Subject: Robotic lawn mower for garden owners

Hello,

We sell garden machines through dealers, and our customers want a battery lawn mower that works alone and needs no wire buried round the lawn. It must find its own way, see toys and pets ahead of it, and turn without tearing the turf. Please design it for 30,000 a year.

It has to drive through a 700 mm gap between beds, and be no longer than 850 mm. The roof of our charging station leaves 300 mm of height. One person carries the mower, so keep it under 16 kg. It should cut a strip at least 300 mm wide, at any height from 30 to 90 mm, set from the owner's phone, and it must not scalp humps. It works on slopes of 30 degrees in any direction, and drives at 0.5 m/s or more on the level.

The system voltage is 18 V. Plan for an average draw of 70 W and 2.5 hours on a charge. The station exists already. Its two contacts stand 112 mm apart, evenly about the middle, 165 mm above the ground, and touch the mower 50 mm behind its foremost point. They give 3 A.

The mower stays outdoors all season and gets hosed down: IP55. It is sold under IEC 60335-2-107. A stop control on top, or lifting the mower, has to stop the blades within 2 seconds. It will run into things, so it must notice that, and take a push of 100 N on the nose.

The maker forges, casts, machines, stamps, bends and welds metal, moulds and prints plastics, presses rubber and assembles electronics. Motors, packs, bearings and sensors come from the usual suppliers.

Regards,
Product management, garden machines

---

**1. What slope, hand and nose ask for**

I work with 14 kg, or 137 N. On 30 degrees the mower needs 137 × sin 30 = 69 N, plus about 12 N of rolling drag: 81 N. A carrier's hand takes 140 N, the nose 100 N.

**2. Three wheels, all driven**

Two 230 mm wheels lead, and one 116 mm wheel under the tail is driven and steered. The alternative is a free castor at the tail. The front wheels carry about 85 N on the level and at most 74 N uphill, so front drive alone would need a friction of 69/74 = 0.93. With all three driven, each in proportion to its load, it is tan 30 = 0.58. Four fixed wheels would grip as well, but skid in every turn. Here the rear wheel turns 100 degrees each way, so the mower can pivot about the middle of its front axle.

The front track is 420 mm. The tyres' inner faces stand 183 mm from the middle, outside the 175 mm that the blades reach, so they don't flatten grass ahead of the cut.

**3. Two staggered discs**

One 300 mm disc would push the rear wheel back about 50 mm. That still fits 850 mm, but a longer wheelbase bridges humps worse. Two 180 mm tip circles, 170 mm apart across and 71 mm along, cut 350 mm and overlap by 10 mm. Side by side they would have to stand further apart and leave a strip uncut.

Each disc is driven directly by a sealed 60 W motor at 2,800 rpm. Three thin blades swing on each disc and fold back when they hit a stone.

**4. A deck that rises by motor and by ground**

Four equal 100 mm links keep the deck level. A Tr10 x 2 screw moves the upper pair 60 mm from their pivots, so 24 mm of nut travel each way gives 40 mm at the deck: 20 to 100 mm of cutting height. The yoke only lies on the nut. When a hump lifts the guard's rim, 3 mm below the blades, the deck rises. The rim is open in front, so that grass reaches the blades standing; a hump narrower than the guard therefore meets the blades before any rim. At mid height the deck has 41 mm of this float, at the highest cut almost none. An 8 mm rod pressed into both upper links makes them turn together.

**5. Front drives on short swing arms**

Each gearmotor lies in a glass-filled nylon tube that swings about a pivot 42 mm from the middle. A coil spring and two stops allow 15 mm at the wheel. Three wheels touch the ground anyway; the springs only soften bumps.

**6. Torque on each axis**

- Front wheels: shared by load, the climb takes 1.8 N m each nose first and 4.0 tail first; the gearmotors are rated at 5, peak 8. At 50 rpm they give 0.6 m/s.
- Rear wheel: 3.5 N m rated, or 60 N at the ground. Uphill it carries most of the load, and its share of the climb is 50 N; a drive of 1.5 N m would give 26. The three drives together give 147 N against 81.
- Steering: turning the tyre on the spot takes roughly 52 N × 0.8 × 20 mm = 0.8 N m; worm and 18:46 gears give 2. The rear drive's peak of 5 N m, 86 N at the ground, loads the lower 6003 bearing with 86 × 166/14 = 1,020 N, a third of its static rating of some 3 kN.
- Lift: 0.25 N m raises 110 N at the deck, which weighs about 20 N. The screw's 4 degree lead holds without power.
- Discs: 0.2 N m rated. With some 10 W for electronics and 16 W for driving, the 70 W budget leaves about 22 W for each, under 0.08 N m.

**7. A shell that feels, and a handle that bypasses it**

The shell snaps onto four sprung posts. It gives 12 mm rearward and 5 mm upward, and switches in the posts report both. A handle in the shell would load each rear snap with 137 × 591/468/2 = 87 N, and a snap holds about 100 N; a jerk would open it. So the handle is screwed under the chassis and reaches out through the tail. Each of its screws sees about 120 N over 12 mm of thread.

The stop key is 166 mm wide and opens two switches. One clears a latch that cuts the supply of wheels and discs; resistors then brake the discs.

**8. Finding the way, and staying dry**

A satellite receiver replaces the wire. It needs corrections by 868 MHz radio from a reference station, which isn't in the model; whether the charging station can send them must be asked of the buyer before release. The receiver's antenna sits at the top under plastic, with open sky above. A stereo camera in front sees obstacles.

All boards but the keypad's lie in a bay under a lid with a 3 mm cord, squeezed by 23 percent. Finned plates carry heat out through gasketed windows. The 18 V, 14 Ah pack lies ahead of the axle, because the deck fills the room behind it.

Leads enter through split grommets, so plugs pass first and rubber closes afterwards. The rear motor's lead climbs the spindle's 11 mm bore, and a lug on the steering gear, which meets stops in the housing, keeps it from twisting off.

**Making, at 30,000 a year**

- Shell and most visible fittings: ASA, moulded, for sun. Walls are 3 mm on the shell and mostly 2 to 3 mm on fittings, with draft and rounded inside corners.
- Skirt, bumper, guard, wheels: PP, moulded, tough against knocks.
- Tub, lid, hatch: PC-ABS, moulded. Swing tubes, axle cover, guide frames, links, deck carrier, cutting discs, handle, steering housing: PA6-GF30, moulded; the housing's bearing seats are bored afterwards.
- Finned plates and wheel arm: die-cast A380, machined only at threads and seats.
- Front tyres: TPE, moulded onto the wheels. Rear tyre and grommets: pressed rubber.
- Wheel hubs and steering pinion: sintered steel. Spindle, lift rod, disc hubs: turned. Blades: stamped, hardened, ground. Gaskets: die-cut foam.
- Bought: motors, pack, bearings, seals, camera, antenna, receiver, posts, screws.

**Assembly and service**

1. Fit seal, guide pins, battery socket, finned plates, posts and lift motor to the tub.
2. Fit links, yoke and nut; pin on the finished deck.
3. Lay in the springs, then the swing tubes; close grommet, axle cover and guide frames.
4. Build the steering module and screw it under the tub.
5. Fit boards, leads and lid, then battery and hatch.
6. Fit wheels and discs.
7. Snap on the finished shell; screw on the handle.

A blade changes with one screw, a wheel with one screw under its cover, the pack with four. The shell's leads have loops and in-line plugs.

**Check against the brief**

- 700 mm gap, 850 mm length, 300 mm height: met, with 515, 748 and 266 mm.
- Under 16 kg: met by estimate, 14.1 kg without the four changes named below; to be weighed with them.
- Cut 300 mm wide, 30 to 90 mm high: met, with 350 mm and 20 to 100 mm. About 82 mm along each side stays uncut at a wall.
- No scalping: missed for humps narrower than the guard, which reach the blades first; to be tested on broad ones. Float runs out near the highest cut. The guard's mouth needs runners that reach below the blades, to lift the deck and keep feet out; their spacing has to be worked out, and they may flatten grass.
- 30 degrees: torque met, at the rear drive too; holding there with the supply cut is missed; the climb and the grip on wet grass are to be tested. It tips sideways only with its centre of mass above about 200 mm, and pack, wheel motors and cutter motors lie below 170 mm. With the centre of mass at 170 mm, the rear wheel carries 45 + 69 × 170/425 = 73 of 119 N uphill, so at the full 16 kg its drive needs 81 × 73/119 × 0.058 × 16/14 = 3.3 of its rated 3.5 N m.
- 0.5 m/s: met, 0.6.
- 18 V: met. 70 W: to be tested.
- 2.5 hours: met at 70 W, with 252 Wh × 0.8/70 W = 2.9 h at 80 percent capacity. A 10 Ah pack would give 180 Wh/70 W = 2.57 h when new and only 2.1 h at that age. The 3.5 Ah cells are chosen for 10 A; the peak of 36 A, shared by four, asks 9 A of each. At the station's 3 A the pack charges for 14/3 = 4.7 h, where 10 Ah would take 3.3.
- Station contacts: met in place, with fins 112 mm apart whose tips stand about 168 mm up at that point; touch on uneven ground to be tested.
- IP55: to be tested.
- Blades stopped in 2 s: estimated at 1.5 s from the stop key or a lifted shell, to be tested; missed when the mower is lifted by its handle, since it then depends on the tilt sensor alone.
- Noticing a collision: to be tested ahead and behind; missed when the tail swings sideways, since the posts slide only fore and aft. They must also slide and switch sideways, for which the shell needs room at the wheels.
- Finding its way, seeing pets, sparing the turf, setting by phone: to be tested; the first needs the reference station.
- 100 N on the nose: to be tested.
- IEC 60335-2-107: to be tested, above all foot access, since the guard is open in front for standing grass.

**Trade-offs, and what holds up release**

- From 0.6 m/s, at a friction of 0.6, the mower needs about 31 mm to stop, and the shell gives 12. So the controller holds it to 0.3 m/s within half a metre of anything the camera sees; from there it stops in 8 mm on the level. That leaves 4 mm, or 13 ms, for the switch to trip and the drives to react; whether they are so quick has to be worked out. Backward, where no camera looks and the shell gives only 8 mm, it is held to 0.2 m/s throughout and stops in 3.4 mm. Down 30 degrees, the same friction needs 0.3²/(2 × 9.81 × (0.6 × cos 30 - sin 30)) = 0.23 m from 0.3 m/s, so there the shell runs onto its stops and the mower pushes on; this stays a weak spot, to be tested. Down such slopes the controller must hold it to 0.05 m/s, which takes 6.5 mm at that friction; below 0.58 it can't stop at all, and if the test on wet grass shows that, the tyres need more grip.
- Lifting by the handle doesn't raise the shell on its posts; only the tilt sensor notices it. The handle needs a switch that clears the latch when it bears load; how the bar can yield to it, and where its lead enters the bay, has to be worked out.
- The wheels have no mechanical brake, and shorted motors only slow them. Holding on a slope with the supply cut is missed. Each drive needs a spring brake that closes without power, out of the 1.9 kg in hand; whether tubes and hub have room for it, and the 70 W for its holding current, must be checked.
- The front arms reach their upper stops at about 1.3 times the resting load.

Four changes are not in the model that follows: runners, handle switch, brakes, and posts that slide sideways. The first three hold up any release, because people could be hurt; the posts hold up series production.

design.py (build123d, millimetres) builds the pieces and their assembly, and ends with product, the parts list, where each made piece names the folder of its shop programs. Its other words: bodies: what moves as one, the first standing still; joins: how the copies of a body hold; joints: a tree, each at 0 in the pose drawn; holds_by: the pair that keeps a setting, or hand, or load; stops: copies that meet at the end of a range; loops: pins that close a linkage; couples: gears, screws, belts and cables; followers: pushed along until they touch; rolls: how it runs on the floor; springs: their two ends; cables: drawn only; order: each copy with the way it comes from, and how far; show: about six seconds of the product at work; along: threaded on before the wire is fixed; in_place: wound, tied or threaded where it sits; yearly: how many are made in a year; spec: the ratings, loads, sizes and flows of such a product; drives: what moves each axis; tools: tool points with their payload. Part 1 of 4:

FILE: design.py
"""Three-wheel-drive robotic lawn mower with two cutting discs, a steered rear wheel and a floating shell.

x runs to the mower's left, y rearward, z up; the origin lies on the ground under the middle of the front axle.
"""
import functools
import math

from build123d import *


SIDES = (1, -1)
WALL = 3  # shell, skirt and chassis
THIN = 2.5  # covers and fittings
DRAFT = 1  # degrees
GAP = 0.3  # round a moulding that lies in another
COVE, ROOT = 1.5, 1  # radii of inside corners: between the walls of a moulding, and at ribs, bosses and thin walls
SHUT_DRAFT = 3.5  # of an opening's edges, along which the mould's halves shut on each other
FOOT_CHAMFER = 0.4  # a cover's foot clears the round corner of its pocket
PILOT, BOSS, CLEAR = 3.1, 8, 4.4  # for 3.9 thread-forming screws
PILOT_S, BOSS_S, CLEAR_S = 2.3, 6.4, 3.3  # for 2.9 thread-forming screws

# Axes
AXLE_Z, TRACK = 115, 420
STEER_Y, REAR_R = 425, 58
CUT_Z, CUT_TRAVEL = 60, 40  # cutting height as it stands, and its travel each way
DISCS = [(85, 185), (-85, 256)]  # the blades' corners pass each other by 1.6

# Top shell: rows from nose to tail. Each gives the height on the centre line (y, z), then (x, y, z) of the
# spine's edge, the foot of its bevel, the valley, the ridge of the wheel arch and the outer edge. Its creases are sharp
ROOF = [
    ((-224, 122), (62, -218, 122), (77, -215, 122), (136, -192, 122), (197, -158, 122), (224, -140, 122)),
    ((-211, 146), (62, -205, 147), (77, -202, 148), (136, -180, 153), (188, -143, 171), (223, -130, 158)),
    ((-175, 169), (63, -171, 169), (79, -168, 167), (137, -152, 168), (191, -126, 196), (223, -116, 184)),
    ((-115, 196), (71, -113, 196), (91, -110, 188), (139, -106, 188), (191, -98, 221), (222, -92, 212)),
    ((-55, 220), (83, -55, 216), (104, -55, 206), (143, -55, 207), (191, -53, 244), (221, -52, 237)),
    ((0, 234), (92, 0, 228), (113, 0, 216), (148, 0, 221), (191, 0, 255), (220, 0, 248)),
    ((50, 243), (98, 50, 235), (119, 50, 223), (150, 50, 226), (188, 50, 248), (212, 50, 240)),
    ((95, 248), (102, 95, 239), (123, 95, 227), (148, 95, 222), (174, 95, 222), (195, 95, 213)),
    ((140, 251), (104, 140, 242), (126, 140, 230), (143, 140, 220), (160, 140, 209), (176, 140, 198)),
    ((200, 254), (104, 200, 245), (128, 200, 235), (143, 200, 223), (158, 200, 210), (173, 200, 196)),
    ((290, 256), (101, 290, 248), (130, 290, 239), (144, 290, 226), (158, 290, 211), (172, 290, 196)),
    ((370, 254), (94, 366, 248), (128, 362, 241), (142, 360, 228), (156, 358, 213), (170, 356, 197)),
    ((430, 251), (84, 424, 247), (123, 410, 241), (137, 400, 229), (151, 392, 214), (166, 385, 199)),
    ((478, 247), (74, 467, 245), (112, 444, 240), (130, 429, 229), (145, 416, 217), (158, 405, 205)),
    ((497, 233), (74, 483, 229), (113, 464, 223), (126, 454, 220), (137, 442, 216), (147, 427, 212)),
]
SIDE_APEX = (0, 130, 5000)  # the side walls lean toward this point, 2 degrees or more
NOSE_Z, SPLIT_Z = 119, 192  # the shell's lower edge at the bumper and on the skirt
SPLIT = [(128, 168), (130, SPLIT_Z), (378, SPLIT_Z), (520, 236)]  # y, z of the seam between shell and skirt
ARCH = [(-137, NOSE_Z), (-126, 157), (-105, 192), (-74, 220), (-37, 237), (0, 243), (36, 239), (73, 223), (104, 198), (124, 168)]
ARCH_PLAN = [(204, -150), (204, 30), (186, 70), (166, 110), (150, 131), (270, 131), (270, -150)]
VENT = [(94, -108), (120, -99), (128, -84), (129, 20), (126, 88), (116, 0), (106, -55)]
STRIP = [(72, 131), (150, 129), (190, 129), (204, 142), (202, 178), (186, 155), (156, 146), (112, 142), (72, 141)]  # x, z
STRIP_GAP = 0.5  # round a nose strip in its seat: room for the gate's scar
VENT_R, STRIP_R = (2, 14, 20, 200, 1, 200, 200), (4.6, 200, 14, 10, 1, 30, 100, 200, 4.6)  # radii of their corners
NOTCH = [(77, NOSE_Z - 2), (64, 130)]  # x, z of the bumper's raised middle
RAMP = [(-158, 178.5), (-76, 196)]  # y, z of the hollow that leads up to the camera
RAMP_X = 55
ANTENNA_Y, ANTENNA_D, ANTENNA_BASE, ANTENNA_RIM, HEIGHT = 125, 146, 144, 255, 266
POCKET_Z = 235  # floor of the pocket under antenna cover, panel and stop key
ANTENNA_SCREW_D, ANTENNA_LEAD = 120, (32, 86)
RAIN_Y, RAIN_D, RAIN_Z, RAIN_PIN_X = 437, 26, 245, 4
RAIN_GATE = (0, 5.5)  # a stud inside the cap takes the gate, over the cable's hole
CONTACT_X, CONTACT_Y, CONTACT_T, CONTACT_R = 56, -187, 1.5, 4
CONTACT_FIN = [(-196, 150.5), (-197, 163), (-191, 167), (-184, 170), (-177, 169), (-177, 159), (-166, 159), (-166, 150.5)]  # y, z
CONTACT_Z, CONTACT_FOOT, CONTACT_SCREW = 147.5, (18.5, 14), (12.5, -173)  # top and size of its foot, and its screw beside the fin
BACKING, BOND, FLUSH, RECESS = 4.6, 3.15, 0.5, 1.3  # depths under the skin: an insert's back, bonded face and front; the nose strips' seats

# Rear skirt: rings from the hem up, each from behind the wheel round to the middle of the tail (x, y, z)
SKIRT = [
    [(246, 105, 62), (255, 200, 62), (257, 290, 62), (247, 351, 62), (215, 409, 62), (166, 458, 62), (103, 492, 62), (0, 510, 62)],
    [(243, 105, 107), (253, 200, 107), (255, 290, 107), (245, 350, 107), (213, 408, 107), (165, 456, 107), (102, 490, 107), (0, 508, 107)],
    [(226, 105, 120), (225, 200, 119), (223, 290, 118), (216, 344, 118), (195, 396, 117), (154, 443, 115), (97, 480, 113), (0, 502, 112)],
    [(223, 105, 149), (222, 200, 148), (220, 290, 148), (214, 343, 148), (193, 395, 147), (153, 442, 145), (96, 479, 142), (0, 501, 141)],
    [(182, 105, 172), (174, 200, 174), (173, 290, 174), (173, 338, 172), (167, 388, 163), (144, 435, 152), (95, 477, 147), (0, 500, 147)],
    [(179, 105, 240), (172, 200, 240), (170, 290, 240), (170, 337, 240), (164, 387, 240), (141, 433, 240), (93, 474, 240), (0, 497, 240)],
]
SKIRT_FRONT = [(114, 60), (115, 73), (126, 78)]  # y, z of its edge behind the wheel
SKIRT_END = [(212, 70), (270, 70), (270, 175), (178, 175), (181, 137), (197, 122)]  # x, z of the wall there, which leaves room for the deck
COMB_Z, COMB_RIBS, COMB_Y, COMB_X = 98, 13, (318, 345), (50, 77)  # the comb under each rear corner
GRIP = [(62, 153), (80, 170), (79, 205), (68, 217)]  # x, z of the recess in the tail
GRIP_THROAT, GRIP_Y = [(60, 163), (79.2, 174), (78.3, 204.7), (67.6, 216.3)], 471.5  # x, z and y of its open inner end
GRIP_BAR, GRIP_CROWN = (136, 11, 211), (501, 190)  # the bar's length, depth and top; y and radius of its back
GRIP_SCREW, GRIP_LEG = (60.5, 454), (15, 10)  # its legs lie under the chassis: width and height
SKIRT_SCREWS = [(151, 165, SPLIT_Z), (150, 300, SPLIT_Z), (116, 440, 208)]

# Bumper
BUMPER = [(247, -143), (210, -169), (157, -200), (75, -229), (0, -238)]
BUMPER_Z, BUMPER_END, BUMPER_DEPTH, BUMPER_SEAM_X = 88, -130, 46, 78
BUMPER_SCREWS = [(28, -198), (96, -185), (153, -166)]

# Camera pod: the visor's sections give y, the foot's x, the upper edge (x, z) and the crown's z
VISOR = [(-108, 76, 51, 244, 246.5), (30, 91, 84, 238, 248.5), (72, 60, 55, 247, 250)]
VISOR_FRONT = [(-105, 250), (-105, 243.5), (-74, 204)]  # y, z of its overhang
VISOR_BLEND = 2.5
VISOR_SCREW = (40, -8, 229)
CAMERA_Y, CAMERA_BACK, CAMERA_FLOOR, CAMERA_Z, CAMERA_X = -81, -39, 193, 223, 57
CAMERA_SCREW, CAMERA_LEAD = (51, -45), (20, -66)
WINDOW, LENS_X, WINDOW_SCREW_Z = (107, 26), 30, 205
GLASS_REBATE, GLASS_LEDGE, GLASS_T, TAPE_T = 2.2, 2.5, 1.5, 0.5  # the glass is bonded to the rebate's ledge with foam tape

# Panel and stop key
PANEL, PANEL_Z = [(54, 178), (86, 212), (83, 296)], 256.5
KEYPAD, KEYPAD_Y, DISPLAY, DISPLAY_Y = (86, 56), 248, (58, 20), 237
PANEL_SCREWS, PANEL_LEAD, PANEL_HOLE, KEYPAD_TAIL = [(46, 213), (46, 284)], (40, 254), 14, 270
PANEL_BOARD, PANEL_BOARD_Y, PANEL_BOARD_Z, PANEL_WINDOW = (104, 84), 248.5, 242, 12
PANEL_WALL, PANEL_GASKET = (113, 93), (2, 1.4)  # the wall that seals the board in; its gasket, free and squeezed
PANEL_DRAINS, SWITCH_SLOT_X = [(74, 228), (16, 341)], 23
KEY = [[(83, 297), (81, 333), (62, 345), (30, 353)], [(62, 298), (60, 333), (48, 342), (26, 349)], [(47, 301), (45, 331), (38, 338), (22, 343)]]
KEY_Z = (251.5, 257, 265)  # levels of those three outlines
KEY_R = [(2, 12, 60, 100), (2, 8, 30, 100), (2, 6, 20, 60)]  # and the radii of their corners
KEY_PIVOT, KEY_ARM_X, KEY_TRAVEL = (262, 242), 64, 2.5  # y, z; degrees
KEY_SPRING, KEY_WIRE, KEY_SEAT_Z, KEY_STOPS = (30, 330), (8.2, 0.8), 256, [(76, 298.5), (68, 340)]
SWITCH, SWITCH_AT, SWITCH_FREE, SWITCH_TRAVEL = (13.3, 5.3, 7), (8, 308), 11.2, 2.1  # the stop switches open after 0.8
SWITCH_GAP = 0.4  # the key comes down 2 there, so it presses them in by 1.6

# Chassis: a plate that steps down toward the nose, with the sealed bay on it
PLATE = [(80, -146), (174, -131), (174, 66), (113, 80), (113, 335), (148, 335), (148, 407), (108, 441), (66, 469), (50, 469), (45, 464.5)]
PLATE_Z, PLATE_LOW, PLATE_STEP = 188, 162, (-44, -18)
FENDER = [(-124, 150), (-120, 173), (-92, 196), (-48, 218), (0, 229), (44, 224), (62, 214), (64, 186)]  # y, z of the wall inside each wheel
FENDER_X, APRON_X, APRON_Z = 171, 156, 122
BAY, BAY_R, RIM_Z = [(98.5, 29), (98.5, 420), (84, 446), (38, 461)], 10, 203  # middle of the bay's wall
LID_SCREWS = [(34, 20), (96, 22), (107, 110), (107, 215), (107, 325), (99, 437), (56, 464)]
LID_VENT = (0, 80)
LID_Z, DOME_Z, LANE_Z, CORD = 208, 226, 220.5, 3
SUMP, SUMP_Z = (96, 31, 90), 135  # the deep part behind the axle: x, y from and to
LEAD, MOTOR_LEAD, POWER_LEAD, LEAD_GRIP = 4.8, 5.5, 6, 0.5  # rubber holes are so much smaller than their leads
GROMMET, GROMMET_Y, GROMMET_LEADS = (36, 16), 50, (4, 12)  # the hole in the deep part's floor passes the motors' plugs; x of the cutters' and wheels' leads
COMB_GROMMET, COMB_AT, COMB_LEADS, COMB_PITCH = (42, 7), (65, 196), 5, 8  # split grommets in the bay's front wall: size of a half; x, z of the split
PLUG, HUB_PLUG, PLUG_L = (15, 10), (10, 19), 40  # in-line plugs: diameter, and height of the axis
CAMERA_HOLE = PLUG[0] + 2  # in the floor of the camera's pocket, passes the plug on the camera's lead
PLUGS = {"charge": (-92, -86, PLATE_LOW, 90), "camera": (48, -100, PLATE_LOW, 0), "panel": (120, -9, PLATE_Z, 0), "antenna": (0, -2, PLATE_Z, 0),
         "hub motor": (-83, 398, PLATE_Z, 90)}
POSTS = [(143, -96, 116), (126, 372, 160)]  # x, y, z of the foot
POST_BUMP, POST_WELL, POST_LEAD = (-8, 12), (63.6, 34), (26, 8.5)  # the shell gives so far forward and rearward; a post's well and lead, along and across
POST_H, POST_SCREW, POST_LIFT, BALL_D = 46, 24, 5, 12
SOCKET_D, SOCKET_Z, BARB = 22.6, (9.3, 12.3), 0.8  # a socket's base, its faces above the ball's middle, and its barbs
WELL, WELL_Y, WELL_Z = (152, 100), -92, 89  # for the battery
HATCH_SCREW, BATTERY, BATTERY_Z = (70.5, 44.5), (136, 80, 66), 90  # twenty 18650 cells lie in three layers of seven places
BATTERY_LEAD, BATTERY_PLUG = (-37, -76), (12, 22, 4)  # the socket's hole: width, length, and the two cut corners that key it
BATTERY_PINS = [(3.5, 0, 3.6), (3.5, 0, -3.6), (1, -1.8, 0)]  # d, x, y of plus, minus and thermistor
SINK_X, SINK_Y, SINK, SINK_SCREW, SINK_WINDOW, SINK_FINS = 60, 60.5, (68, 54), (29, 22), (55, 28), 7
DRIVE_BOARD, DRIVE_BOARD_Z, DRIVE_SCREW_X, DRIVE_CHIP_X = (66, 54), 141, 23, 8.5
MAIN_BOARD, MAIN_BOARD_Y, MAIN_BOARD_Z, BOARD_T = (170, 112), 238, 196, 1.6
MAIN_SCREWS = [(20, -50), (79, -12), (79, 50), (0, 50)]  # from the board's middle
COMPUTER, COMPUTER_Y, COMPUTER_SINK, COMPUTER_FINS = (70, 50), 325, (120, 54), (15, 20)  # its finned plate; places and depth of the fins
RECEIVER, LINK_ANTENNA = (30, 30, 30, 40), (78, 340, 15, 80)  # x, y and size on the board, and under the lid
HOME_SWITCH_Y, MAGNET_SEAT = 156, 5.92
# Upright sockets take signals; a mated plug stands 8 high. Power plugs lie flat at the edges: x, y of the pins, y and z where the cores leave the plug
MAIN_SOCKETS = {"right post": (-79, 22), "thermistor": (-52, 9), "right drive": (7, -33), "left drive": (36, -33), "home": (0, -44), "front posts": (57.5, -26),
                "panel": (64.5, -24), "left post": (71.5, -26), "lift": (78.5, -28), "steering": (64, 46), "angle": (-38, 50), "computer": (-18, 50)}
EDGE_SOCKETS = {"charge": (-78, -42, -62, 4), "battery": (-62, -39.5, -68, 4.2), "right power": (-45, -39.4, -68, 5), "left power": (-31, -39.4, -68, 5),
                "hub motor": (-60, 45.5, 66, 4)}
# The drive boards' sockets: x, y and height. Their mated plugs stand 17.6 high for a motor, 24 for power and 8 for signals
DRIVE_SOCKETS = {"wheel": (-11.5, -17, 9), "cutter": (11.5, -17, 9), "power": (14.5, 17.5, 12), "signals": (-6.5, 22.5, 6)}

# Front drives
SWING_X, SWING = 42, (-3, 2)  # pivot of a swing tube; degrees down and up
TUBE_R, TUBE_FROM, FLANGE_X, TUBE_TO = 25, 34, 166, 170
SADDLE_Y, TRUNNION = 29.5, 10
GEARMOTOR_D, GEARMOTOR_L, GEARMOTOR_SCREW_D, SHAFT_D, HEX = 42, 116, 35, 15, 12
SPRING_X, SPRING_Z, SPRING = 138, 142, (20, 2.2)  # outside and wire
FRAME_X, FRAME_W, FRAME_Y, FRAME_Z = 159, 22, 36, 150
COVER_X, COVER_Z, COVER_SCREWS = 117, 82, [(110, -39), (110, 39), (17, 72)]
TYRE_R, TYRE_W, CARCASS_R, RIM_R, LUGS, SPOKES = 115, 54, 107.5, 104, 28, 5
WEB_Z, HEX_L = 4, 18  # the wheel's web, outward of its middle
WHEEL_HUB, WHEEL_LOBES = (26, 21, 19), 6  # the steel hub over its lobes, between them and at its neck

# Rear steering
TRAY, TRAY_Z = [(76, 362), (76, 414), (38, 458)], 140  # inside of the steering housing, and its underside
TRAY_SCREWS = [(87, 372), (68, 440)]
MODULE, GEAR_TEETH, PINION_TEETH, GEAR_Z, GEAR_W = 1.25, 46, 18, 176, 8
PINION_Y = STEER_Y - MODULE * (GEAR_TEETH + PINION_TEETH) / 2
STEER_RANGE, STEER_MOTOR_Z, BEARING_Z = 100, 153, (147, 161)
SPINDLE_Z, SPINDLE_TOP, SPINDLE_FLATS, SPINDLE_SCREW_D, CIRCLIP_Z = 132, 189, 15, 33, 186
JOURNAL, SPINDLE_BORE, SPINDLE_PILOT, SPINDLE_FLANGE, CIRCLIP = 17.01, 11, 16, 5, (16.2, 1.1)  # 17 k6; groove to DIN 471
BEARING_SEAT = 34.92  # for 6003 bearings, 35 outside
FLATS_Z, GEAR_TOP = BEARING_Z[1] + 10.5, CIRCLIP_Z - 0.2
WORM_EARS = [(-21, -9), (-21, 9), (37, 19)]  # fixing holes of the worm gearmotors
SENSOR = (-40, STEER_Y, 188)
ARM_X, ARM_T, HUB_MOTOR, REAR_W, REAR_LUGS = -41, 5, (100, 58), 64, 12
AXLE_END, HUB_LEAD, TIE_Y, TIE_Z, BUNG_Z = ARM_X - ARM_T - 15, 4.5, 4.5, 103, 137

# Deck and lift, with heights for a cutting height of 60
LINK_X, LINK_Y, LINK_Z, LINK_L, LINK_W, ROD_AT = 130, 50, (110, 152), 100, 12.5, 60
CHEEK_GAP, BUSH_L = 12.8, 12  # the gap at the cheeks' root; their draft leaves a link 0.8 of end play or more
PIN_D, PIN_GRIP, ROD_D, ROD_END, CLIP_GROOVE = 6, 19.7, 8, 7, 0.8
LIFT_Y, GUIDE_Y, LIFT_MOTOR_Z, LIFT_END, LIFT_PITCH = 126, 145, 197, 117.8, 2
NUT_D, NUT_L, NUT_ARM, YOKE_H, YOKE_PIN, JAW_L, JAW_W = 15.6, 12, 2.8, 18, (32.5, -5.5), 26, 8
NUT_TRAVEL = CUT_TRAVEL * ROD_AT // LINK_L
LIFT_TURN = 360 * NUT_TRAVEL // LIFT_PITCH
GUARD_Z, GUARD_HEM, GUARD_R, GUARD_FRONT = 75, 57, 105, 92
CARRIER = [(146, 134), (146, 205), (112, 236), (-55, 300), (-125, 300), (-146, 270), (-146, 134), (-60, 134), (-40, 160), (20, 160), (40, 134)]
CARRIER_Z, GUARD_SCREWS = 78, [(125, 208), (42, 212), (-118, 284), (-112, 165)]
DECK_DRAIN = (4, -18, 200)  # d, x, y
CUTTER, CUTTER_SCREW_D, CUTTER_FINS = (57, 50), 48, 12
CLAMP, CLAMP_LEAD_X = (24, 169, 87), 14  # the screws of the clamps that hold the cutters' leads
DISC_D, DISC_SCREW_D = 160, 28
HUB, HUB_BORE, HUB_Z, HUB_PILOT = (38, 8), 8, 66, 3
INSERT, INSERT_HEAD = (5.6, 6.4), (7.1, 0.8)  # hole and length of an M4 heat-set insert, 6.3 over its knurl
BLADE, BLADE_EYE, BLADE_HOLE, BLADE_R = (35, 18, 0.6), 6.3, 11, 65.5  # the hole lies 11 from the inner end


# ---------------------------------------------------------------- sketches and features that many pieces share

SIDE = Plane.YZ  # sketch in (y, z), extruded along x
FRONT = Plane.XZ  # sketch in (x, z), extruded toward the nose


def outline(points, r=0):
    """A polygon with its corners rounded."""
    turn = sum(a[0] * b[1] - a[1] * b[0] for a, b in zip(points, [*points[1:], points[0]]))
    face = Face(Wire.make_polygon(points if turn > 0 else points[::-1]))
    return face.fillet_2d(r, face.vertices()) if r else face


def bent(face, bends):
    """A face with the corners at some points rounded, each by a radius of its own."""
    for point, r in bends.items():
        face = face.fillet_2d(r, [face.vertices().sort_by_distance(point)[0]])
    return face


def blended(points, radii):
    """A polygon with a radius of its own at each corner; a short list of radii goes on in its mirror image."""
    return bent(outline(points), dict(zip(points, [*radii, *radii[::-1]])))


def rect(w, h, r=0, x=0, y=0):
    return outline([(x - w / 2, y - h / 2), (x + w / 2, y - h / 2), (x + w / 2, y + h / 2), (x - w / 2, y + h / 2)], r)


def span(x0, x1, y0, y1, r=0):
    return rect(abs(x1 - x0), abs(y1 - y0), r, (x0 + x1) / 2, (y0 + y1) / 2)


def disc(d, x=0, y=0):
    return Pos(x, y) * Face(Wire.make_circle(d / 2))


def oval(length, w, x=0, y=0, angle=0):
    a, r = (length - w) / 2, w / 2
    edges = [Edge.make_line((-a, -r), (a, -r)), Edge.make_three_point_arc((a, -r), (a + r, 0), (a, r)),
             Edge.make_line((a, r), (-a, r)), Edge.make_three_point_arc((-a, r), (-a - r, 0), (-a, -r))]
    return Pos(x, y) * Rot(0, 0, angle) * Face(Wire(edges))


def hexagon(across):
    return outline(polar(across / math.cos(math.pi / 6), 6))


def polar(d, count, start=0, x=0, y=0):
    """Points evenly spaced on a circle."""
    turns = [math.radians(start + 360 * k / count) for k in range(count)]
    return [(x + d / 2 * math.cos(a), y + d / 2 * math.sin(a)) for a in turns]


def paired(points):
    """Points of the left side, followed by their mirror images in the opposite order."""
    return [*points, *((-p[0], *p[1:]) for p in points[::-1] if p[0])]


def grown(points, by):
    """A polygon with each side moved outward."""
    way = by * math.copysign(1, sum(a[0] * b[1] - a[1] * b[0] for a, b in zip(points, [*points[1:], points[0]])))
    out = []
    for a, p, b in zip([points[-1], *points], points, [*points[1:], points[0]]):
        u, v = (Vector(p) - Vector(a)).normalized(), (Vector(b) - Vector(p)).normalized()
        out.append((p[0] + way * (u.Y + v.Y) / (1 + u.dot(v)), p[1] - way * (u.X + v.X) / (1 + u.dot(v))))
    return out


def tapered(face, height, draft):
    """An outline of lines and tangent arcs extruded up or down, its sides leaning in by the draft: planes and cones."""
    by, edges = abs(height) * math.tan(math.radians(draft)), face.outer_wire().order_edges()
    if len(edges) == 1:
        r, centre = edges[0].radius, edges[0].arc_center
        return Solid.make_cone(r, r - by, height, Plane(centre)) if height > 0 else Solid.make_cone(r - by, r, -height, Plane(centre + (0, 0, height)))
    left = lambda edge, at: Vector(0, 0, 1).cross(edge % at)
    inward = by if face.is_inside(edges[0] @ 0.5 + left(edges[0], 0.5) * 0.05) else -by
    raised = lambda point, a, b: point + (a + b) * (inward / (1 + a.dot(b))) + Vector(0, 0, height)
    corners = [raised(edge @ 0, left(before, 1), left(edge, 0)) for before, edge in zip([edges[-1], *edges], edges)]
    sides, top = [], []
    for edge, a, b in zip(edges, corners, [*corners[1:], corners[0]]):
        if edge.geom_type == GeomType.LINE:
            top.append(Edge.make_line(a, b))
            sides.append(Face(Wire.make_polygon([edge @ 0, edge @ 1, b, a])))
        else:
            top.append(Edge.make_three_point_arc(a, raised(edge @ 0.5, left(edge, 0.5), left(edge, 0.5)), b))
            axis = Axis(edge.arc_center, (edge @ 0 - edge.arc_center).cross(edge % 0))
            sides.append(Face.revolve(Edge.make_line(edge @ 0, a), math.degrees(edge.length / edge.radius), axis))
    return Solid(Shell([face, *sides, Face(Wire(top))])).fix()


def prism(sketch, z0, z1, draft=0, on=Plane.XY):
    """A sketch, or a list of them, extruded from z0 to z1, narrowing on the way by the draft."""
    if isinstance(sketch, list):
        return [prism(face, z0, z1, draft, on) for face in sketch]
    return on.offset(z0) * tapered(sketch, z1 - z0, draft) if draft else on.offset(min(z0, z1)) * Solid.extrude(sketch, (0, 0, abs(z1 - z0)))


def pad(sketch, z0, z1, draft=0, on=Plane.XY):
    add(prism(sketch, z0, z1, draft, on))


def pocket(sketch, z0, z1, draft=0, on=Plane.XY):
    add(prism(sketch, z0, z1, draft, on), mode=Mode.SUBTRACT)


def edges_at(shape, z):
    """The edges that lie level at a height."""
    return [edge for edge in shape.edges() if all(abs((edge @ t).Z - z) < 1e-3 for t in (0, 0.3, 1))]


def rounded(solid, z, r):
    """A solid with its edges at one height rounded: the floor of a hollow, or the outside behind it."""
    return solid.fillet(r, edges_at(solid, z))


def blend(wall, solids, r=ROOT):
    """A wall with ribs, bosses or other walls on it, and the corners in which they meet it rounded."""
    whole = wall.fuse(*solids)
    return whole.fillet(r, new_edges(wall, *solids, combined=whole))


def footed(solids, z, r=ROOT):
    """Walls, ribs or bosses that stand on a plate or hang from it at z, each with its root rounded; a thin piece of the plate comes with it."""
    out = []
    for solid in solids:
        box = solid.bounding_box()
        patch = rect(box.size.X + 2 * r + 0.4, box.size.Y + 2 * r + 0.4, 0, box.center().X, box.center().Y)
        out.append(blend(prism(patch, z, z - math.copysign(COVE, box.center().Z - z)), [solid], r))
    return out


def discs(d, points):
    return [disc(d, *p[:2]) for p in points]


def pilots(d, points, mouth, floor, on=Plane.XY):
    """Moulded holes for thread-forming screws, drafted from the mouth."""
    return prism(discs(d + 0.1, points), mouth, floor, 0.6, on)


def cored(d, points, mouth, floor, on=Plane.XY):
    add(pilots(d, points, mouth, floor, on), mode=Mode.SUBTRACT)


def turned(profile, on=Plane.XY, bends=None):
    """A profile of (radius, height) revolved about the plane's normal; bends gives some of its corners a radius."""
    return on * Solid.revolve(Plane.XZ * bent(outline(profile), bends or {}), 360, Axis.Z)


# ---------------------------------------------------------------- the sculpted skin


def resampled(rows, count):
    """Rows of points at even steps, on smooth rails through the given rows."""
    steps = [sum((q - p).length for p, q in zip(a, b)) for a, b in zip(rows, rows[1:])]
    marks = [sum(steps[:k]) / sum(steps) for k in range(len(rows))]
    rails = [Edge.make_spline(list(rail), parameters=marks) for rail in zip(*rows)]
    return [[Vector(rail.geom_adaptor().Value(k / (count - 1))) for rail in rails] for k in range(count)]


def sunk(net, depth, upright=False):
    """A net of points moved inward, square to its surface; upright moves its border in from the side walls as well."""
    out = []
    for i, row in enumerate(net):
        out.append([])
        for j, point in enumerate(row):
            cells = [(a, b) for a in (i - 1, i) for b in (j - 1, j) if 0 <= a < len(net) - 1 and 0 <= b < len(row) - 1]
            normals = [(net[a + 1][b + 1] - net[a][b]).cross(net[a + 1][b] - net[a][b + 1]).normalized() for a, b in cells]
            if upright and j in (0, len(row) - 1):
                run = net[min(i + 1, len(net) - 1)][j] - net[max(i - 1, 0)][j]
                normals.append(Vector(1 if j else -1, 0, 0) if i < 8 else Vector(run.Y, -run.X, 0).normalized() * (1 if j else -1))
            if upright and i in (0, len(net) - 1) and 0 < j < len(row) - 1:
                run = row[j + 1] - row[j - 1]
                normals.append(Vector(run.Y, -run.X, 0).normalized() * (-1 if i else 1))
            move = Vector()
            for _ in range(12):
                move += sum((n * (depth - n.dot(move)) for n in normals), Vector()) / len(normals)
            out[-1].append(point - move)
    return out


def roof_net(depth):
    """The points of the top shell's skin, sunk by depth: rows from nose to tail."""
    rows = [[Vector(p) for p in paired([*row[:0:-1], (0, *row[0])])[::-1]] for row in ROOF]
    return sunk([rows[0], *resampled(rows[1:-1], 25), rows[-1]], depth, upright=True)


def skinned(runs, strips):
    """A solid under runs of rows, with leaning side walls; it is creased between the runs, and between the strips of each row."""
    wire = lambda row: Wire([Edge.make_spline(row[a:b], parameters=list(range(b - a))) for a, b in strips])
    skin = Shell([face for run in runs for face in Shell.make_loft([wire(row) for row in run]).faces()])
    border = [edge for edge in skin.edges() if sum(edge in face.edges() for face in skin.faces()) == 1]
    lowered = lambda shape: shape.scale(1.045, about=SIDE_APEX)
    walls = [Face.make_surface_from_curves(edge, lowered(edge)) for edge in border]
    return Solid(Shell([*skin.faces(), *walls, *lowered(skin).faces()])).fix()


@functools.cache
def roof(depth=0):
    """The top shell as a solid, its skin sunk by depth: nose band, roof and tail band over leaning side walls."""
    net = roof_net(depth)
    return skinned((net[:2], net[1:-1], net[-2:]), ((0, 2), (1, 4), (3, 5), (4, 7), (6, 8), (7, 10), (9, 11)))


def eased(point, before, after):
    """Three points of a small arc in place of a corner, from which two ways lead."""
    a, b = point + before.normalized() * COVE, point + after.normalized() * COVE
    return [a, (a + b) / 4 + point / 2, b]


def shell_room():
    """The room under the top shell, rounded at the side walls, along the arches' ridges and behind the bands of nose and tail."""
    def side(edge, ridge, valley, foot):
        return eased(edge, edge - Vector(SIDE_APEX), ridge - edge) + eased(ridge, edge - ridge, valley * 4 - ridge * 3 - foot)

    def crease(k):
        return [list(row) for row in zip(*(eased(p, a - p, b - p) for a, p, b in zip(net[k - 1], net[k], net[k + 1])))]

    net = [side(*row[:4]) + row[2:-2] + side(*row[:-5:-1])[::-1] for row in roof_net(WALL)]
    nose, tail = crease(1), crease(-2)
    joints = (0, 2, 3, 5, 7, 8, 10, 11, 13, 15, 16, 18)
    return skinned(([net[0], nose[0]], nose, [nose[-1], *net[2:-2], tail[0]], tail, [tail[-1], net[-1]]), [(a, b + 1) for a, b in zip(joints, joints[1:])])


def ring_curve(ring):
    """The curve through one ring of the skirt, from one end round the tail to the other."""
    hem = [Vector(p) for p in paired(SKIRT[0])]
    steps = [(b - a).length for a, b in zip(hem, hem[1:])]
    return Edge.make_spline(ring, parameters=[sum(steps[:k]) / sum(steps) for k in range(len(hem))])


def ringed(rings):
    """A solid of straight facets between rings that run round the tail."""
    return Solid.make_loft([Wire([ring_curve(ring), Edge.make_line(ring[-1], ring[0])]) for ring in rings], ruled=True)


@functools.cache
def tiers(depth=0):
    """The stepped skirt as a solid, its skin sunk by depth; the room inside runs past hem, top and front."""
    rings = sunk([[Vector(p) for p in paired(ring)[::-1]] for ring in SKIRT[::-1]], depth)[::-1]
    for ring in rings:
        ring[0].Y = ring[-1].Y = SKIRT[0][0][1] - depth
    for ring, z in ((rings[0], SKIRT[0][0][2] - depth), (rings[-1], SKIRT[-1][0][2] + depth)):
        for point in ring:
            point.Z = z
    return ringed(rings)


def layer(block, front, back):
    """What lies of a block between two depths under the top shell's skin."""
    return (block & roof(front)) - roof(back)


def faceted(levels):
    """A solid of straight facets between outlines, each given with its height."""
    return Solid.make_loft([Wire.make_polygon([(x, y, z) for x, y in points]) for points, z in levels], ruled=True)


def both(solid):
    return [solid, solid.mirror(Plane.YZ)]


def gear_outline(teeth):
    """Involute teeth of 20 degrees with 0.3 of backlash in a pair; one tooth points along x."""
    pitch = MODULE * teeth / 2
    base, root, tip = pitch * math.cos(math.radians(20)), pitch - 1.25 * MODULE, pitch + MODULE
    involute = lambda r: math.tan(a := math.acos(min(base / r, 1))) - a
    half = lambda r: (math.pi * MODULE / 2 - 0.15) / (2 * pitch) + involute(pitch) - involute(r)
    at = lambda r, a: Vector(r * math.cos(a), r * math.sin(a))
    low = max(base, root)
    edges = []
    for k in range(teeth):
        a, b = 2 * math.pi * k / teeth, 2 * math.pi * (k + 1) / teeth
        radii = (low, (low + tip) / 2, tip)
        edges += [Edge.make_three_point_arc(*(at(r, a + s * half(r)) for r in radii)) for s in SIDES]
        edges += [Edge.make_line(at(tip, a - half(tip)), at(tip, a + half(tip))), Edge.make_line(at(root, a + half(low)), at(root, b - half(low)))]
        edges += [Edge.make_line(at(root, a + s * half(low)), at(low, a + s * half(low))) for s in SIDES if low > root]
    face = Face(Wire.combine(edges)[0])
    return face if face.normal_at().Z > 0 else -face


def flatted(d, across, z0, z1, flats=2):
    """A round shank with one or two flats, square to x."""
    return prism(disc(d), z0, z1) & prism(span(-across / 2 if flats == 2 else -d, across / 2 if flats == 2 else across - d / 2, -d, d), z0, z1)


# ---------------------------------------------------------------- the shell and its fittings

POST_PLACES = [Pos(foot) * Rot(0, 0, 90) for foot in paired(POSTS)]
ANTENNA_SCREWS = polar(ANTENNA_SCREW_D, 3, -90, 0, ANTENNA_Y)
CONTACT_SCREWS = [(s * CONTACT_X + CONTACT_SCREW[0], CONTACT_SCREW[1]) for s in SIDES]
SWITCH_Z = POCKET_Z


def key_pressed(y):
    """Height of the key's rim when it is fully down."""
    return KEY_PIVOT[1] - (y - KEY_PIVOT[0]) * math.tan(math.radians(KEY_TRAVEL))


def shell_hollows(wall):
    """The hollows in the top shell, grown by a wall: ramp, camera pocket, antenna and panel pocket, rain sensor's seat."""
    (y0, z0), (y1, z1) = RAMP
    floor = [(x * s, y, z - wall) for x, y, z, s in ((RAMP_X + 0.4 * wall, y0, z0, 1), (RAMP_X + 0.4 * wall, y1 + wall, z1, 1), (RAMP_X + 0.4 * wall, y1 + wall, z1, -1),
                                                     (RAMP_X + 0.4 * wall, y0, z0, -1))]
    mouth = [(x + math.copysign(26, x), y + (1 if y > y0 else -1), z + 26) for x, y, z in floor]
    ramp = Solid.make_loft([Wire.make_polygon(floor), Wire.make_polygon(mouth)], ruled=True)
    out = wall + GAP + 1.2  # at the top of the drafted cuts, 45 above the camera pocket's floor and 35 above the others'
    camera = prism(span(-CAMERA_X - out, CAMERA_X + out, CAMERA_Y - out, CAMERA_BACK + out, 6 + wall), CAMERA_FLOOR + 45, CAMERA_FLOOR - wall, 1.5)
    antenna = prism(disc(ANTENNA_BASE + 2 * out, 0, ANTENNA_Y), POCKET_Z + 35, POCKET_Z - wall, 1.8)
    panel = prism(blended(grown(paired([*PANEL[:2], *KEY[0][1:]]), out + 0.3), [r + out for r in (5, 5, *KEY_R[0][1:])]), POCKET_Z + 35, POCKET_Z - wall, 1.8)
    rain = prism(disc(RAIN_D + 1 + 2 * wall, 0, RAIN_Y), RAIN_Z + 10, RAIN_Z - wall, 2)
    ramp = ramp.fillet(ROOT + wall, [edge for edge in ramp.edges() if abs(abs(edge.center().X) - floor[0][0]) < 0.1])
    return [ramp, rounded(camera, CAMERA_FLOOR - wall, ROOT + wall), *(rounded(hollow, POCKET_Z - wall, ROOT + wall) for hollow in (antenna, panel)), rain]


def key_saddles(z0, z1):
    return prism([span(x - 1.2, x + 1.2, KEY_PIVOT[0] - 6, KEY_PIVOT[0] + 6) for x, in paired([(KEY_ARM_X - 3.9,), (KEY_ARM_X + 3.9,)])], z0, z1, DRAFT)


def key_bores():
    return both(prism(disc(5.3, *KEY_PIVOT), KEY_ARM_X - 7, KEY_ARM_X + 7, on=SIDE))


@functools.cache
def shell_outside():
    """The top shell as its upper mould half sees it."""
    with BuildPart() as part:
        add(roof())
        add(shell_hollows(0), mode=Mode.SUBTRACT)
        pocket(discs(BOSS_S + 2, paired([VISOR_SCREW])), VISOR_SCREW[2] + 11, VISOR_SCREW[2])
        # in the panel pocket: board spacers, saddles and stops of the key, spring pegs, seats of the stop switches
        add([*footed(prism(discs(7.6, paired(PANEL_SCREWS)), POCKET_Z - 1, PANEL_BOARD_Z, 2), POCKET_Z),
             *(saddle.cut(*key_bores()) for saddle in key_saddles(POCKET_Z - 1, KEY_PIVOT[1])),
             *(prism(span(x - 3, x + 3, y - 2, y + 1), POCKET_Z - 1, key_pressed(y), 2) for x, y in paired(KEY_STOPS)),
             *prism(discs(6, paired([KEY_SPRING])), POCKET_Z - 1, POCKET_Z + 4, 5),
             *prism([rect(10, 2, 0, x, y + s * (SWITCH[1] / 2 + 1)) for x, y in paired([SWITCH_AT]) for s in SIDES], POCKET_Z - 1, POCKET_Z + 4, 2)])
    return part.part


def strip_window(by=0, back=-112):
    return prism(blended(grown(STRIP, by), STRIP_R), -back, 250, on=FRONT)


def contact_window(by=0):
    return prism(oval(30.6 + 2 * by, 12.6 + 2 * by, CONTACT_X, CONTACT_Y, 90), 130, 200, 0.6)


def under_shell():
    """What lies under the top shell's lower edge: along the bumper and on the skirt, and in both wheel arches."""
    hem = outline([(-260, -120), (-260, NOSE_Z), (SPLIT[0][0] - 8, NOSE_Z), (SPLIT[0][0] - GAP, SPLIT[0][1]), *((y - GAP, z) for y, z in SPLIT[1:]), (540, -120)])
    legs = outline([(ARCH[0][0], 100), (ARCH[-1][0] + 5, 100), ARCH[-1], (0, 200), ARCH[0]])
    arch = Face(Wire([Edge.make_spline(ARCH), Edge.make_line(ARCH[-1], ARCH[0])]))
    return [prism(hem, -270, 270, on=SIDE), *both(prism(legs, 100, 280, on=SIDE).fuse(prism(arch, 100, 280, on=SIDE)) & prism(outline(ARCH_PLAN), 90, 270))]


@functools.cache
def shell_inside():
    """All that the lower mould half forms of the top shell: the room, the lower edge, windows and holes."""
    balls = [(x, y, z + POST_H) for x, y, z in paired(POSTS)]
    with BuildPart() as part:
        add(shell_room())
        ramp, camera, antenna, panel, rain = shell_hollows(WALL)
        add([ramp.fuse(camera), antenna.fuse(panel), rain], mode=Mode.SUBTRACT)
        fillet(part.edges(Select.NEW), COVE)
        for room in under_shell():
            add(room)
        pad(outline(paired(NOTCH)), 205, 240, on=FRONT)
        # bosses
        bosses = [(BOSS, x, y, z) for x, y, z in paired(SKIRT_SCREWS)] + [(BOSS, x, y, NOSE_Z) for x, y in paired(BUMPER_SCREWS)]
        bosses += [(BOSS_S, x, y, CONTACT_Z) for x, y in CONTACT_SCREWS] + [(BOSS_S + 6, x, y, z - WALL) for x, y, z in paired([VISOR_SCREW])]
        bosses += [(SOCKET_D + 4.4, x, y, z - 8) for x, y, z in balls]
        add(Compound([prism(disc(d + 1.6, x, y), z + 90, z, 0.5) for d, x, y, z in bosses]) & roof(1.5), mode=Mode.SUBTRACT)
        fillet(part.edges(Select.NEW), ROOT)
        # their cores run up to the skin's inside
        cores = [prism(disc(SOCKET_D - 1.6, x, y), z - 9, z + 52, 0.6) - prism(disc(BOSS + 1, x, y), z + 60, z - 10, 0.5) for x, y, z in balls]
        cores += [hole for p in paired(SKIRT_SCREWS) + [(x, y, z + SOCKET_Z[1]) for x, y, z in balls] for hole in pilots(PILOT, [p], p[2] - 1, p[2] + 40)]
        cores += pilots(PILOT, paired(BUMPER_SCREWS), NOSE_Z - 1, NOSE_Z + 36) + pilots(PILOT_S, CONTACT_SCREWS, CONTACT_Z - 1, CONTACT_Z + 30)
        add(Compound(cores) & roof(WALL - 0.3))
        # seats, windows, screw holes and cable ways
        add([*(prism(disc(SOCKET_D + 0.7, x, y), z - 10, z + SOCKET_Z[1], 0.6) for x, y, z in balls),
             *both(prism(blended(VENT, VENT_R), 170, 250)), *both(contact_window()),
             *prism(discs(CLEAR_S, paired([VISOR_SCREW, CAMERA_SCREW, *PANEL_SCREWS])) + discs(CLEAR, ANTENNA_SCREWS), 180, 260),
             *prism([disc(CAMERA_HOLE, *CAMERA_LEAD), disc(22, *ANTENNA_LEAD), disc(PANEL_HOLE, *PANEL_LEAD), disc(16, 0, RAIN_Y)], 180, 260),
             *prism(discs(8, paired(PANEL_DRAINS)) + [oval(14, 6, s * SWITCH_SLOT_X, SWITCH_AT[1]) for s in SIDES], 180, 260)])
    return part.part


def make_top_shell():
    with BuildPart() as part:
        add(shell_outside())
        add(shell_inside(), mode=Mode.SUBTRACT)
        add(both(strip_window() - roof(RECESS)), mode=Mode.SUBTRACT)
    return part.part


@functools.cache
def make_left_strip():
    with BuildPart() as part:
        add(layer(strip_window(-STRIP_GAP), -GAP, RECESS - 0.1))
    return part.part


def make_right_strip():
    with BuildPart() as part:
        add(mirror(make_left_strip(), Plane.YZ, mode=Mode.PRIVATE))
    return part.part


@functools.cache
def make_left_vent():
    with BuildPart() as part:
        add(layer(prism(outline(grown(VENT, 3), 2), 170, 250), BOND, BACKING))
    return part.part


def make_right_vent():
    with BuildPart() as part:
        add(mirror(make_left_vent(), Plane.YZ, mode=Mode.PRIVATE))
    return part.part


@functools.cache
def make_left_bezel():
    with BuildPart() as part:
        add(layer(contact_window(1.8), BOND, BACKING))
        add(layer(contact_window(-GAP), FLUSH, BOND + 0.6))
        pocket(span(CONTACT_X - 1.2, CONTACT_X + 1.2, CONTACT_FIN[1][0] - 0.5, CONTACT_FIN[4][0] + 0.5), 175, 138, 0.6)
    return part.part


def make_right_bezel():
    with BuildPart() as part:
        add(mirror(make_left_bezel(), Plane.YZ, mode=Mode.PRIVATE))
    return part.part


def make_contact():
    """A fin with a bent foot; the lead's ring terminal lies under its screw."""
    t, r, (screw_x, screw_y) = CONTACT_T, CONTACT_T, CONTACT_SCREW
    y0, y1, top = screw_y - CONTACT_FOOT[1] / 2, screw_y + CONTACT_FOOT[1] / 2, CONTACT_Z + r
    with BuildPart() as part:
        fin = outline(CONTACT_FIN)
        pad(fin.fillet_2d(CONTACT_R, [v for v in fin.vertices() if v.Y > CONTACT_FIN[-2][1]]), -t / 2, t / 2, on=SIDE)
        pad(span(y0, y1, top, CONTACT_FIN[0][1] + 1), -t / 2, t / 2, on=SIDE)
        bend = prism(disc(2 * (r + t), t / 2 + r, top), -y1, -y0, on=FRONT) - prism(disc(2 * r, t / 2 + r, top), -y1, -y0, on=FRONT)
        add(bend & prism(span(-t, t / 2 + r, y0, y1), top - 5, top))
        pad(span(t / 2 + r, CONTACT_FOOT[0], y0, y1), CONTACT_Z - t, CONTACT_Z)
        pocket(disc(CLEAR_S, screw_x, screw_y), CONTACT_Z - 5, CONTACT_Z + 1)
    return part.part


def skirt_tabs():
    return [(span(x - 7, x + 30, y - 7, y + 7, 3), z) for x, y, z in SKIRT_SCREWS]


@functools.cache
def skirt_outside():
    """The skirt as its upper mould half sees it."""
    with BuildPart() as part:
        add(tiers())
        pocket(outline([(90, SKIRT_FRONT[0][1]), *SKIRT_FRONT, *SPLIT, (SPLIT[-1][0], 260), (90, 260)]), -280, 280, on=SIDE)
    return part.part


def grip_window(by=0, r=0):
    return prism(outline(grown(paired(GRIP), by + 0.7), r), -540, -460, 0.5, on=FRONT)


def comb_ribs():
    """Ribs from the outer band to the inner wall, under both rear corners; four more back the middle of the tail."""
    outer, inner = (ring_curve([Vector(p) for p in paired(SKIRT[k])]).geom_adaptor() for k in (1, 2))
    hem, ribs = SKIRT[0][0][2], []
    for u, inset in [(0.228 + 0.205 * k / (COMB_RIBS - 1), 2.5) for k in range(COMB_RIBS)] + [(0.457, -0.4), (0.485, -0.4)]:
        a, b = Vector(outer.Value(u)), Vector(inner.Value(u))
        way = Vector(a.X - b.X, a.Y - b.Y).normalized()
        across = Vector(-way.Y, way.X)
        corners = lambda p, q, w: Wire.make_polygon([p + across * w, q + across * w, q - across * w, p - across * w])
        low = lambda p: Vector(p.X, p.Y, hem + 1)
        ribs += both(Solid.make_loft([corners(low(a - way * inset), low(b - way * 1.6), 0.7), corners(a - way * 1.2 - (0, 0, 1.6), b - way * 2.2 - (0, 0, 1.2), 1.3)],
                                     ruled=True))
    return ribs


@functools.cache
def skirt_inside():
    """All that the lower mould half forms of the skirt: the room, less the comb, end walls and tabs."""
    hem, front = SKIRT[0][0][2], [SKIRT_FRONT[-1], SPLIT[0]]
    ring = lambda by, z: [Vector(x, max(y, 105), z) if y > 110 else Vector(x, 100 - by, z) for x, y in grown([p[:2] for p in paired(SKIRT[2])], -by)]
    along = prism(outline([(COMB_Y[0], hem - 1), (530, hem - 1), (530, COMB_Z), (COMB_Y[1], COMB_Z)]), 0, 280, on=SIDE)
    across = prism(outline([(COMB_X[0], hem - 2), (290, hem - 2), (290, COMB_Z + 1), (COMB_X[1], COMB_Z + 1)]), -540, -300, on=FRONT)
    comb_wall = ringed([ring(1.05, hem + 0.5), ring(0.5, 120)]) - ringed([ring(2.2, hem), ring(2.75, 121)])
    end_wall = prism(outline([*((y - 1, z) for y, z in front), *((y + THIN, z) for y, z in front[::-1])]), 0, 280, on=SIDE) & prism(outline(SKIRT_END), -110, -140,
        on=FRONT)
    with BuildPart() as part:
        add(tiers(WALL))
        # the comb: a notch in the lowest step, a wall behind it and ribs between
        add(both(along & across))
        add(comb_wall & prism(span(-280, 280, COMB_Y[0] - 20, 540), 125, hem - 1, DRAFT), mode=Mode.SUBTRACT)
        add(comb_ribs(), mode=Mode.SUBTRACT)
        # the wall that closes each side behind its wheel, and tabs for the screws into the top shell
        add(both(end_wall), mode=Mode.SUBTRACT)
        add([tab for face, z in skirt_tabs() for tab in both(prism(face, z, z - WALL))], mode=Mode.SUBTRACT)
        add([prism(disc(CLEAR, x, y), z + 1, z - WALL - 1) for x, y, z in paired(SKIRT_SCREWS)])
    return part.part


def make_skirt():
    with BuildPart() as part:
        add(skirt_outside())
        add(skirt_inside(), mode=Mode.SUBTRACT)
        add(grip_window(), mode=Mode.SUBTRACT)
    return part.part


def make_grip_cup():
    """The dark recess in the tail, open in front for the grip bar; its flange is welded to the skirt."""
    funnel = lambda by, r: Solid.make_loft([(FRONT.offset(-y) * outline(grown(paired(points), by), r)).outer_wire() for points, y in ((GRIP, 505), (GRIP_THROAT, GRIP_Y))],
                                           ruled=True)
    with BuildPart() as part:
        add((grip_window(3, 11) & tiers(-1.6)) - tiers(-0.05))
        add(funnel(-0.1, 7.6) & tiers(-0.8))
        add(funnel(-2.3, 5.4), mode=Mode.SUBTRACT)
    return part.part

def grip_band(wall):
    """The curved bar, or with a wall the hollow in it."""
    (length, depth, top), (back, r) = GRIP_BAR, GRIP_CROWN
    lean, low = (top - UNDER) * math.tan(math.radians(DRAFT)), UNDER - 7
    section = outline([(r - depth + wall, low), (r - wall, low), (r - wall - lean, top - wall), (r - depth + wall + lean, top - wall)], 4 - wall)
    ends = outline(paired([(length / 2 - wall, low - 6), (length / 2 - wall - lean, top - wall + 0.1)]), 10 - wall)
    band = Pos(0, back - r) * Rot(0, 0, 60) * Solid.revolve(Plane.XZ * section, 60, Axis.Z)
    return band & prism(ends, -GRIP_Y + 5, -back - 5, on=FRONT) & prism(rect(300, 300, 0, 0, back), UNDER - 2 * wall, top + 1)


def grip_leg(side, wall):
    """The plan of a leg, or with a wall that of its hollow: round about its screw, and ending under the bar's back."""
    (x, y), width, (back, r) = GRIP_SCREW, GRIP_LEG[0] - 2 * wall, GRIP_CROWN
    face = (oval(100 + width, width, side * x, y + 50, 90) & disc(2 * (r - (wall or 0.5)), 0, back - r)).face()
    return face.fillet_2d(0.3 if wall else 2, face.vertices().sort_by(Axis.Y)[-2:])


def make_grip_bar():
    """The carrying handle. Its legs are screwed under the chassis, with 25 between bar and lid for the fingers, so that the shell bears no load."""
    foot, top, y = UNDER - GRIP_LEG[1], GRIP_BAR[2], GRIP_CROWN[0] - 10
    cells = [rect(33.5, 60, 0, 35.5 * k, y) for k in (-1, 0, 1)] + [rect(9, 60, 0, s * GRIP_SCREW[0], y) for s in SIDES]
    with BuildPart() as part:
        add(grip_band(0))
        pad([grip_leg(s, 0) for s in SIDES], UNDER, foot, DRAFT)
        pocket([grip_leg(s, 2.3) for s in SIDES], foot, UNDER - 4, DRAFT)
        add([grip_band(THIN) & cell for cell in prism(cells, UNDER - 5, top, 0.6)], mode=Mode.SUBTRACT)
        pocket(discs(CLEAR, paired([GRIP_SCREW])), UNDER - 5, UNDER)
    return part.part


def bumper_plan(by, z, end=BUMPER_END):
    """The bumper's outline at a height, moved in from its outer edge."""
    points = [(x, y, z) for x, y in grown([(BUMPER[0][0], end), *paired(BUMPER), (-BUMPER[0][0], end)], -by)]
    return Wire([Edge.make_spline(points[1:-1], parameters=list(range(len(points) - 2))), *Wire.make_polygon([*points[-2:], *points[:2]], close=False).edges()])


def nose_band(x, y, depth, z):
    """A strip that follows the curve of the nose."""
    sag = x * x / 600
    arc = lambda dy: Edge.make_three_point_arc((-x, y + dy + sag, z), (0, y + dy, z), (x, y + dy + sag, z))
    return Wire([arc(0), Edge.make_line((x, y + sag, z), (x, y + depth + sag, z)), arc(depth), Edge.make_line((-x, y + depth + sag, z), (-x, y + sag, z))])


def make_bumper():
    body = lambda by: Solid.make_loft([bumper_plan(by, BUMPER_Z), bumper_plan(by + 0.8, NOSE_Z - 6), bumper_plan(by + 6, NOSE_Z)], ruled=True)
    with BuildPart() as part:
        add(body(0))
        add([prism(rect(1.2, 60, 0, s * BUMPER_SEAM_X, -215), BUMPER_Z, NOSE_Z) - body(0.5) for s in SIDES], mode=Mode.SUBTRACT)
        add(Solid.make_loft([nose_band(NOTCH[0][0] - 1.5, -226.5, 12, NOSE_Z - 1), nose_band(NOTCH[1][0] - 0.3, -220.5, 5.5, NOTCH[1][1] - GAP)], ruled=True))
        add(Solid.make_loft([bumper_plan(THIN, BUMPER_Z - 1), bumper_plan(THIN + 0.8, NOSE_Z - 7), bumper_plan(7.2, NOSE_Z - THIN)], ruled=True), mode=Mode.SUBTRACT)
        add(Solid.make_loft([nose_band(NOTCH[0][0] - 3, -224.5, 7.5, NOSE_Z - 3), nose_band(NOTCH[1][0] - 2, -218.9, 1.6, NOTCH[1][1] - 2.6)], ruled=True),
            mode=Mode.SUBTRACT)
        inner = [(x, y + BUMPER_DEPTH + 3) for x, y in paired([(215, -172), *BUMPER[2:]])]
        pocket(Face(Wire([Edge.make_spline(inner), Edge.make_line(inner[-1], inner[0])])), BUMPER_Z - 1, NOSE_Z + 1)
        pocket(discs(CLEAR, paired(BUMPER_SCREWS)), NOSE_Z - 5, NOSE_Z + 1)
    return part.part


def visor_body(wall=0):
    sections = []
    for k, (y, foot, x, z, crown) in enumerate(VISOR):
        y, foot, x, low = y + (k - 1) * wall, foot - wall * (1.1, 1.1, 2.1)[k], x - wall * (0.7, 1, 2)[k], CAMERA_FLOOR - wall
        corners = [(x, y, z - wall), (foot, y, low), (-foot, y, low), (-x, y, z - wall)]
        sections.append(Wire([*Wire.make_polygon(corners, close=False).edges(), Edge.make_three_point_arc(corners[-1], (0, y, crown - wall), corners[0])]))
    body = Solid.make_loft(sections, ruled=True)
    shoulders = [edge for edge in body.edges() if abs(edge.center().X) > 40 and edge.bounding_box().min.Z > CAMERA_FLOOR + 1 and edge.bounding_box().size.Y > 1]
    return body.fillet(COVE if wall else VISOR_BLEND, shoulders)


def make_visor():
    x, y, z = VISOR_SCREW
    with BuildPart() as part:
        add(visor_body())
        add(visor_body(THIN), mode=Mode.SUBTRACT)
        add(Compound(prism([span(s * (CAMERA_X + 0.6), s * 95, VISOR_FRONT[-1][0] + 1, VISOR_FRONT[-1][0] + 4) for s in SIDES], 250, CAMERA_FLOOR, 0.6)) & visor_body(1))
        add(roof(-GAP), mode=Mode.SUBTRACT)
        pocket(outline([*VISOR_FRONT, (VISOR_FRONT[-1][0], 180), (-120, 180), (-120, VISOR_FRONT[0][1])]), -100, 100, on=SIDE)
        pocket(disc(ANTENNA_BASE + 4 * GAP, 0, ANTENNA_Y), 225, 255)
        add(Compound(prism(discs(BOSS_S + 0.8, paired([VISOR_SCREW])), z + 22, z, DRAFT)) & visor_body(1))
        cored(PILOT_S, paired([VISOR_SCREW]), z, z + 14)
    return part.part


GLASS_OPENING = [size - 2 * GLASS_LEDGE for size in WINDOW]


def camera_opening():
    """Rebate for the glass, window, and the counterbored hole of the screw under it."""
    cuts = [(oval(WINDOW[0] + 0.4, WINDOW[1] + 0.4, 0, CAMERA_Z), GLASS_REBATE), (oval(*GLASS_OPENING, 0, CAMERA_Z), 5),
            (disc(6.4, 0, WINDOW_SCREW_Z), 0.8), (disc(3.4, 0, WINDOW_SCREW_Z), 5)]
    return [prism(face, 30 - CAMERA_Y, -CAMERA_Y - depth, on=FRONT) for face, depth in cuts]


def camera_box(wall):
    plan = lambda x, by: grown([(x, CAMERA_Y), (x, CAMERA_BACK), (-x, CAMERA_BACK), (-x, CAMERA_Y)], -by)
    levels = [(plan(CAMERA_X, wall), CAMERA_FLOOR - wall), (plan(CAMERA_X, wall + 0.4), 228 - wall / 3), (plan(CAMERA_X - 6, wall + 0.6), 240 - min(wall, THIN))]
    return Solid.make_loft([(Pos(0, 0, z) * outline(points, 5 - wall)).outer_wire() for points, z in levels], ruled=True)


def make_camera_housing():
    screws = paired([CAMERA_SCREW])
    with BuildPart() as part:
        add(camera_box(0))
        plan, top = span(-CAMERA_X - 0.2, CAMERA_X + 0.2, CAMERA_Y - 0.2, CAMERA_BACK + 0.2, 5.2), CAMERA_FLOOR + FOOT_CHAMFER + 0.2
        add(prism(plan, CAMERA_FLOOR, top) - prism(plan, top, CAMERA_FLOOR, 45), mode=Mode.SUBTRACT)
        add(rounded(camera_box(3.2), 240 - THIN, ROOT), mode=Mode.SUBTRACT)
        add(Compound(prism(discs(BOSS_S + 2.8, screws), 241, CAMERA_FLOOR, 0.6)) & camera_box(0.8))
        pad([span(s * LENS_X - 1, s * LENS_X + 1, CAMERA_Y + 2, CAMERA_Y + 24) for s in SIDES], 238.5, CAMERA_Z + WINDOW[1] / 2 - 0.9, DRAFT)  # these level the camera
        pocket(discs(5.2, screws), 241, CAMERA_FLOOR + 14, 0.6)
        cored(PILOT_S, screws, CAMERA_FLOOR, CAMERA_FLOOR + 11.5)
        add(camera_opening(), mode=Mode.SUBTRACT)
    return part.part


def make_camera_glass():
    back = -CAMERA_Y - GLASS_REBATE + TAPE_T
    with BuildPart() as part:
        pad(oval(*WINDOW, 0, CAMERA_Z), back + GLASS_T, back, on=FRONT)
    return part.part


def make_glass_tape():
    """Seals the window, and shears as the housing expands under the glass."""
    with BuildPart() as part:
        pad(oval(*WINDOW), 0, TAPE_T)
        pocket(oval(*GLASS_OPENING), 0, TAPE_T)
    return part.part


def make_camera():
    """Two lenses with the depth sensor between them; a tapped lug under the body."""
    face = -CAMERA_Y - 5.2
    with BuildPart() as part:
        pad(oval(WINDOW[0] - 4, WINDOW[1] - 2, 0, CAMERA_Z), face, face - 20, on=FRONT)
        pad([disc(19, s * LENS_X, CAMERA_Z) for s in SIDES] + [disc(12, 0, CAMERA_Z)], face, face + 1.3, on=FRONT)
        pocket([disc(15.5, s * LENS_X, CAMERA_Z) for s in SIDES] + [rect(4, 4, 0, 0, CAMERA_Z)], face + 2, face - 3, 10, on=FRONT)
        pad(span(-9, 9, WINDOW_SCREW_Z - 5, CAMERA_Z - 10), face + 1.7, face - 8, on=FRONT)
        pocket(disc(3, 0, WINDOW_SCREW_Z), face + 2, face - 7, on=FRONT)
    return part.part
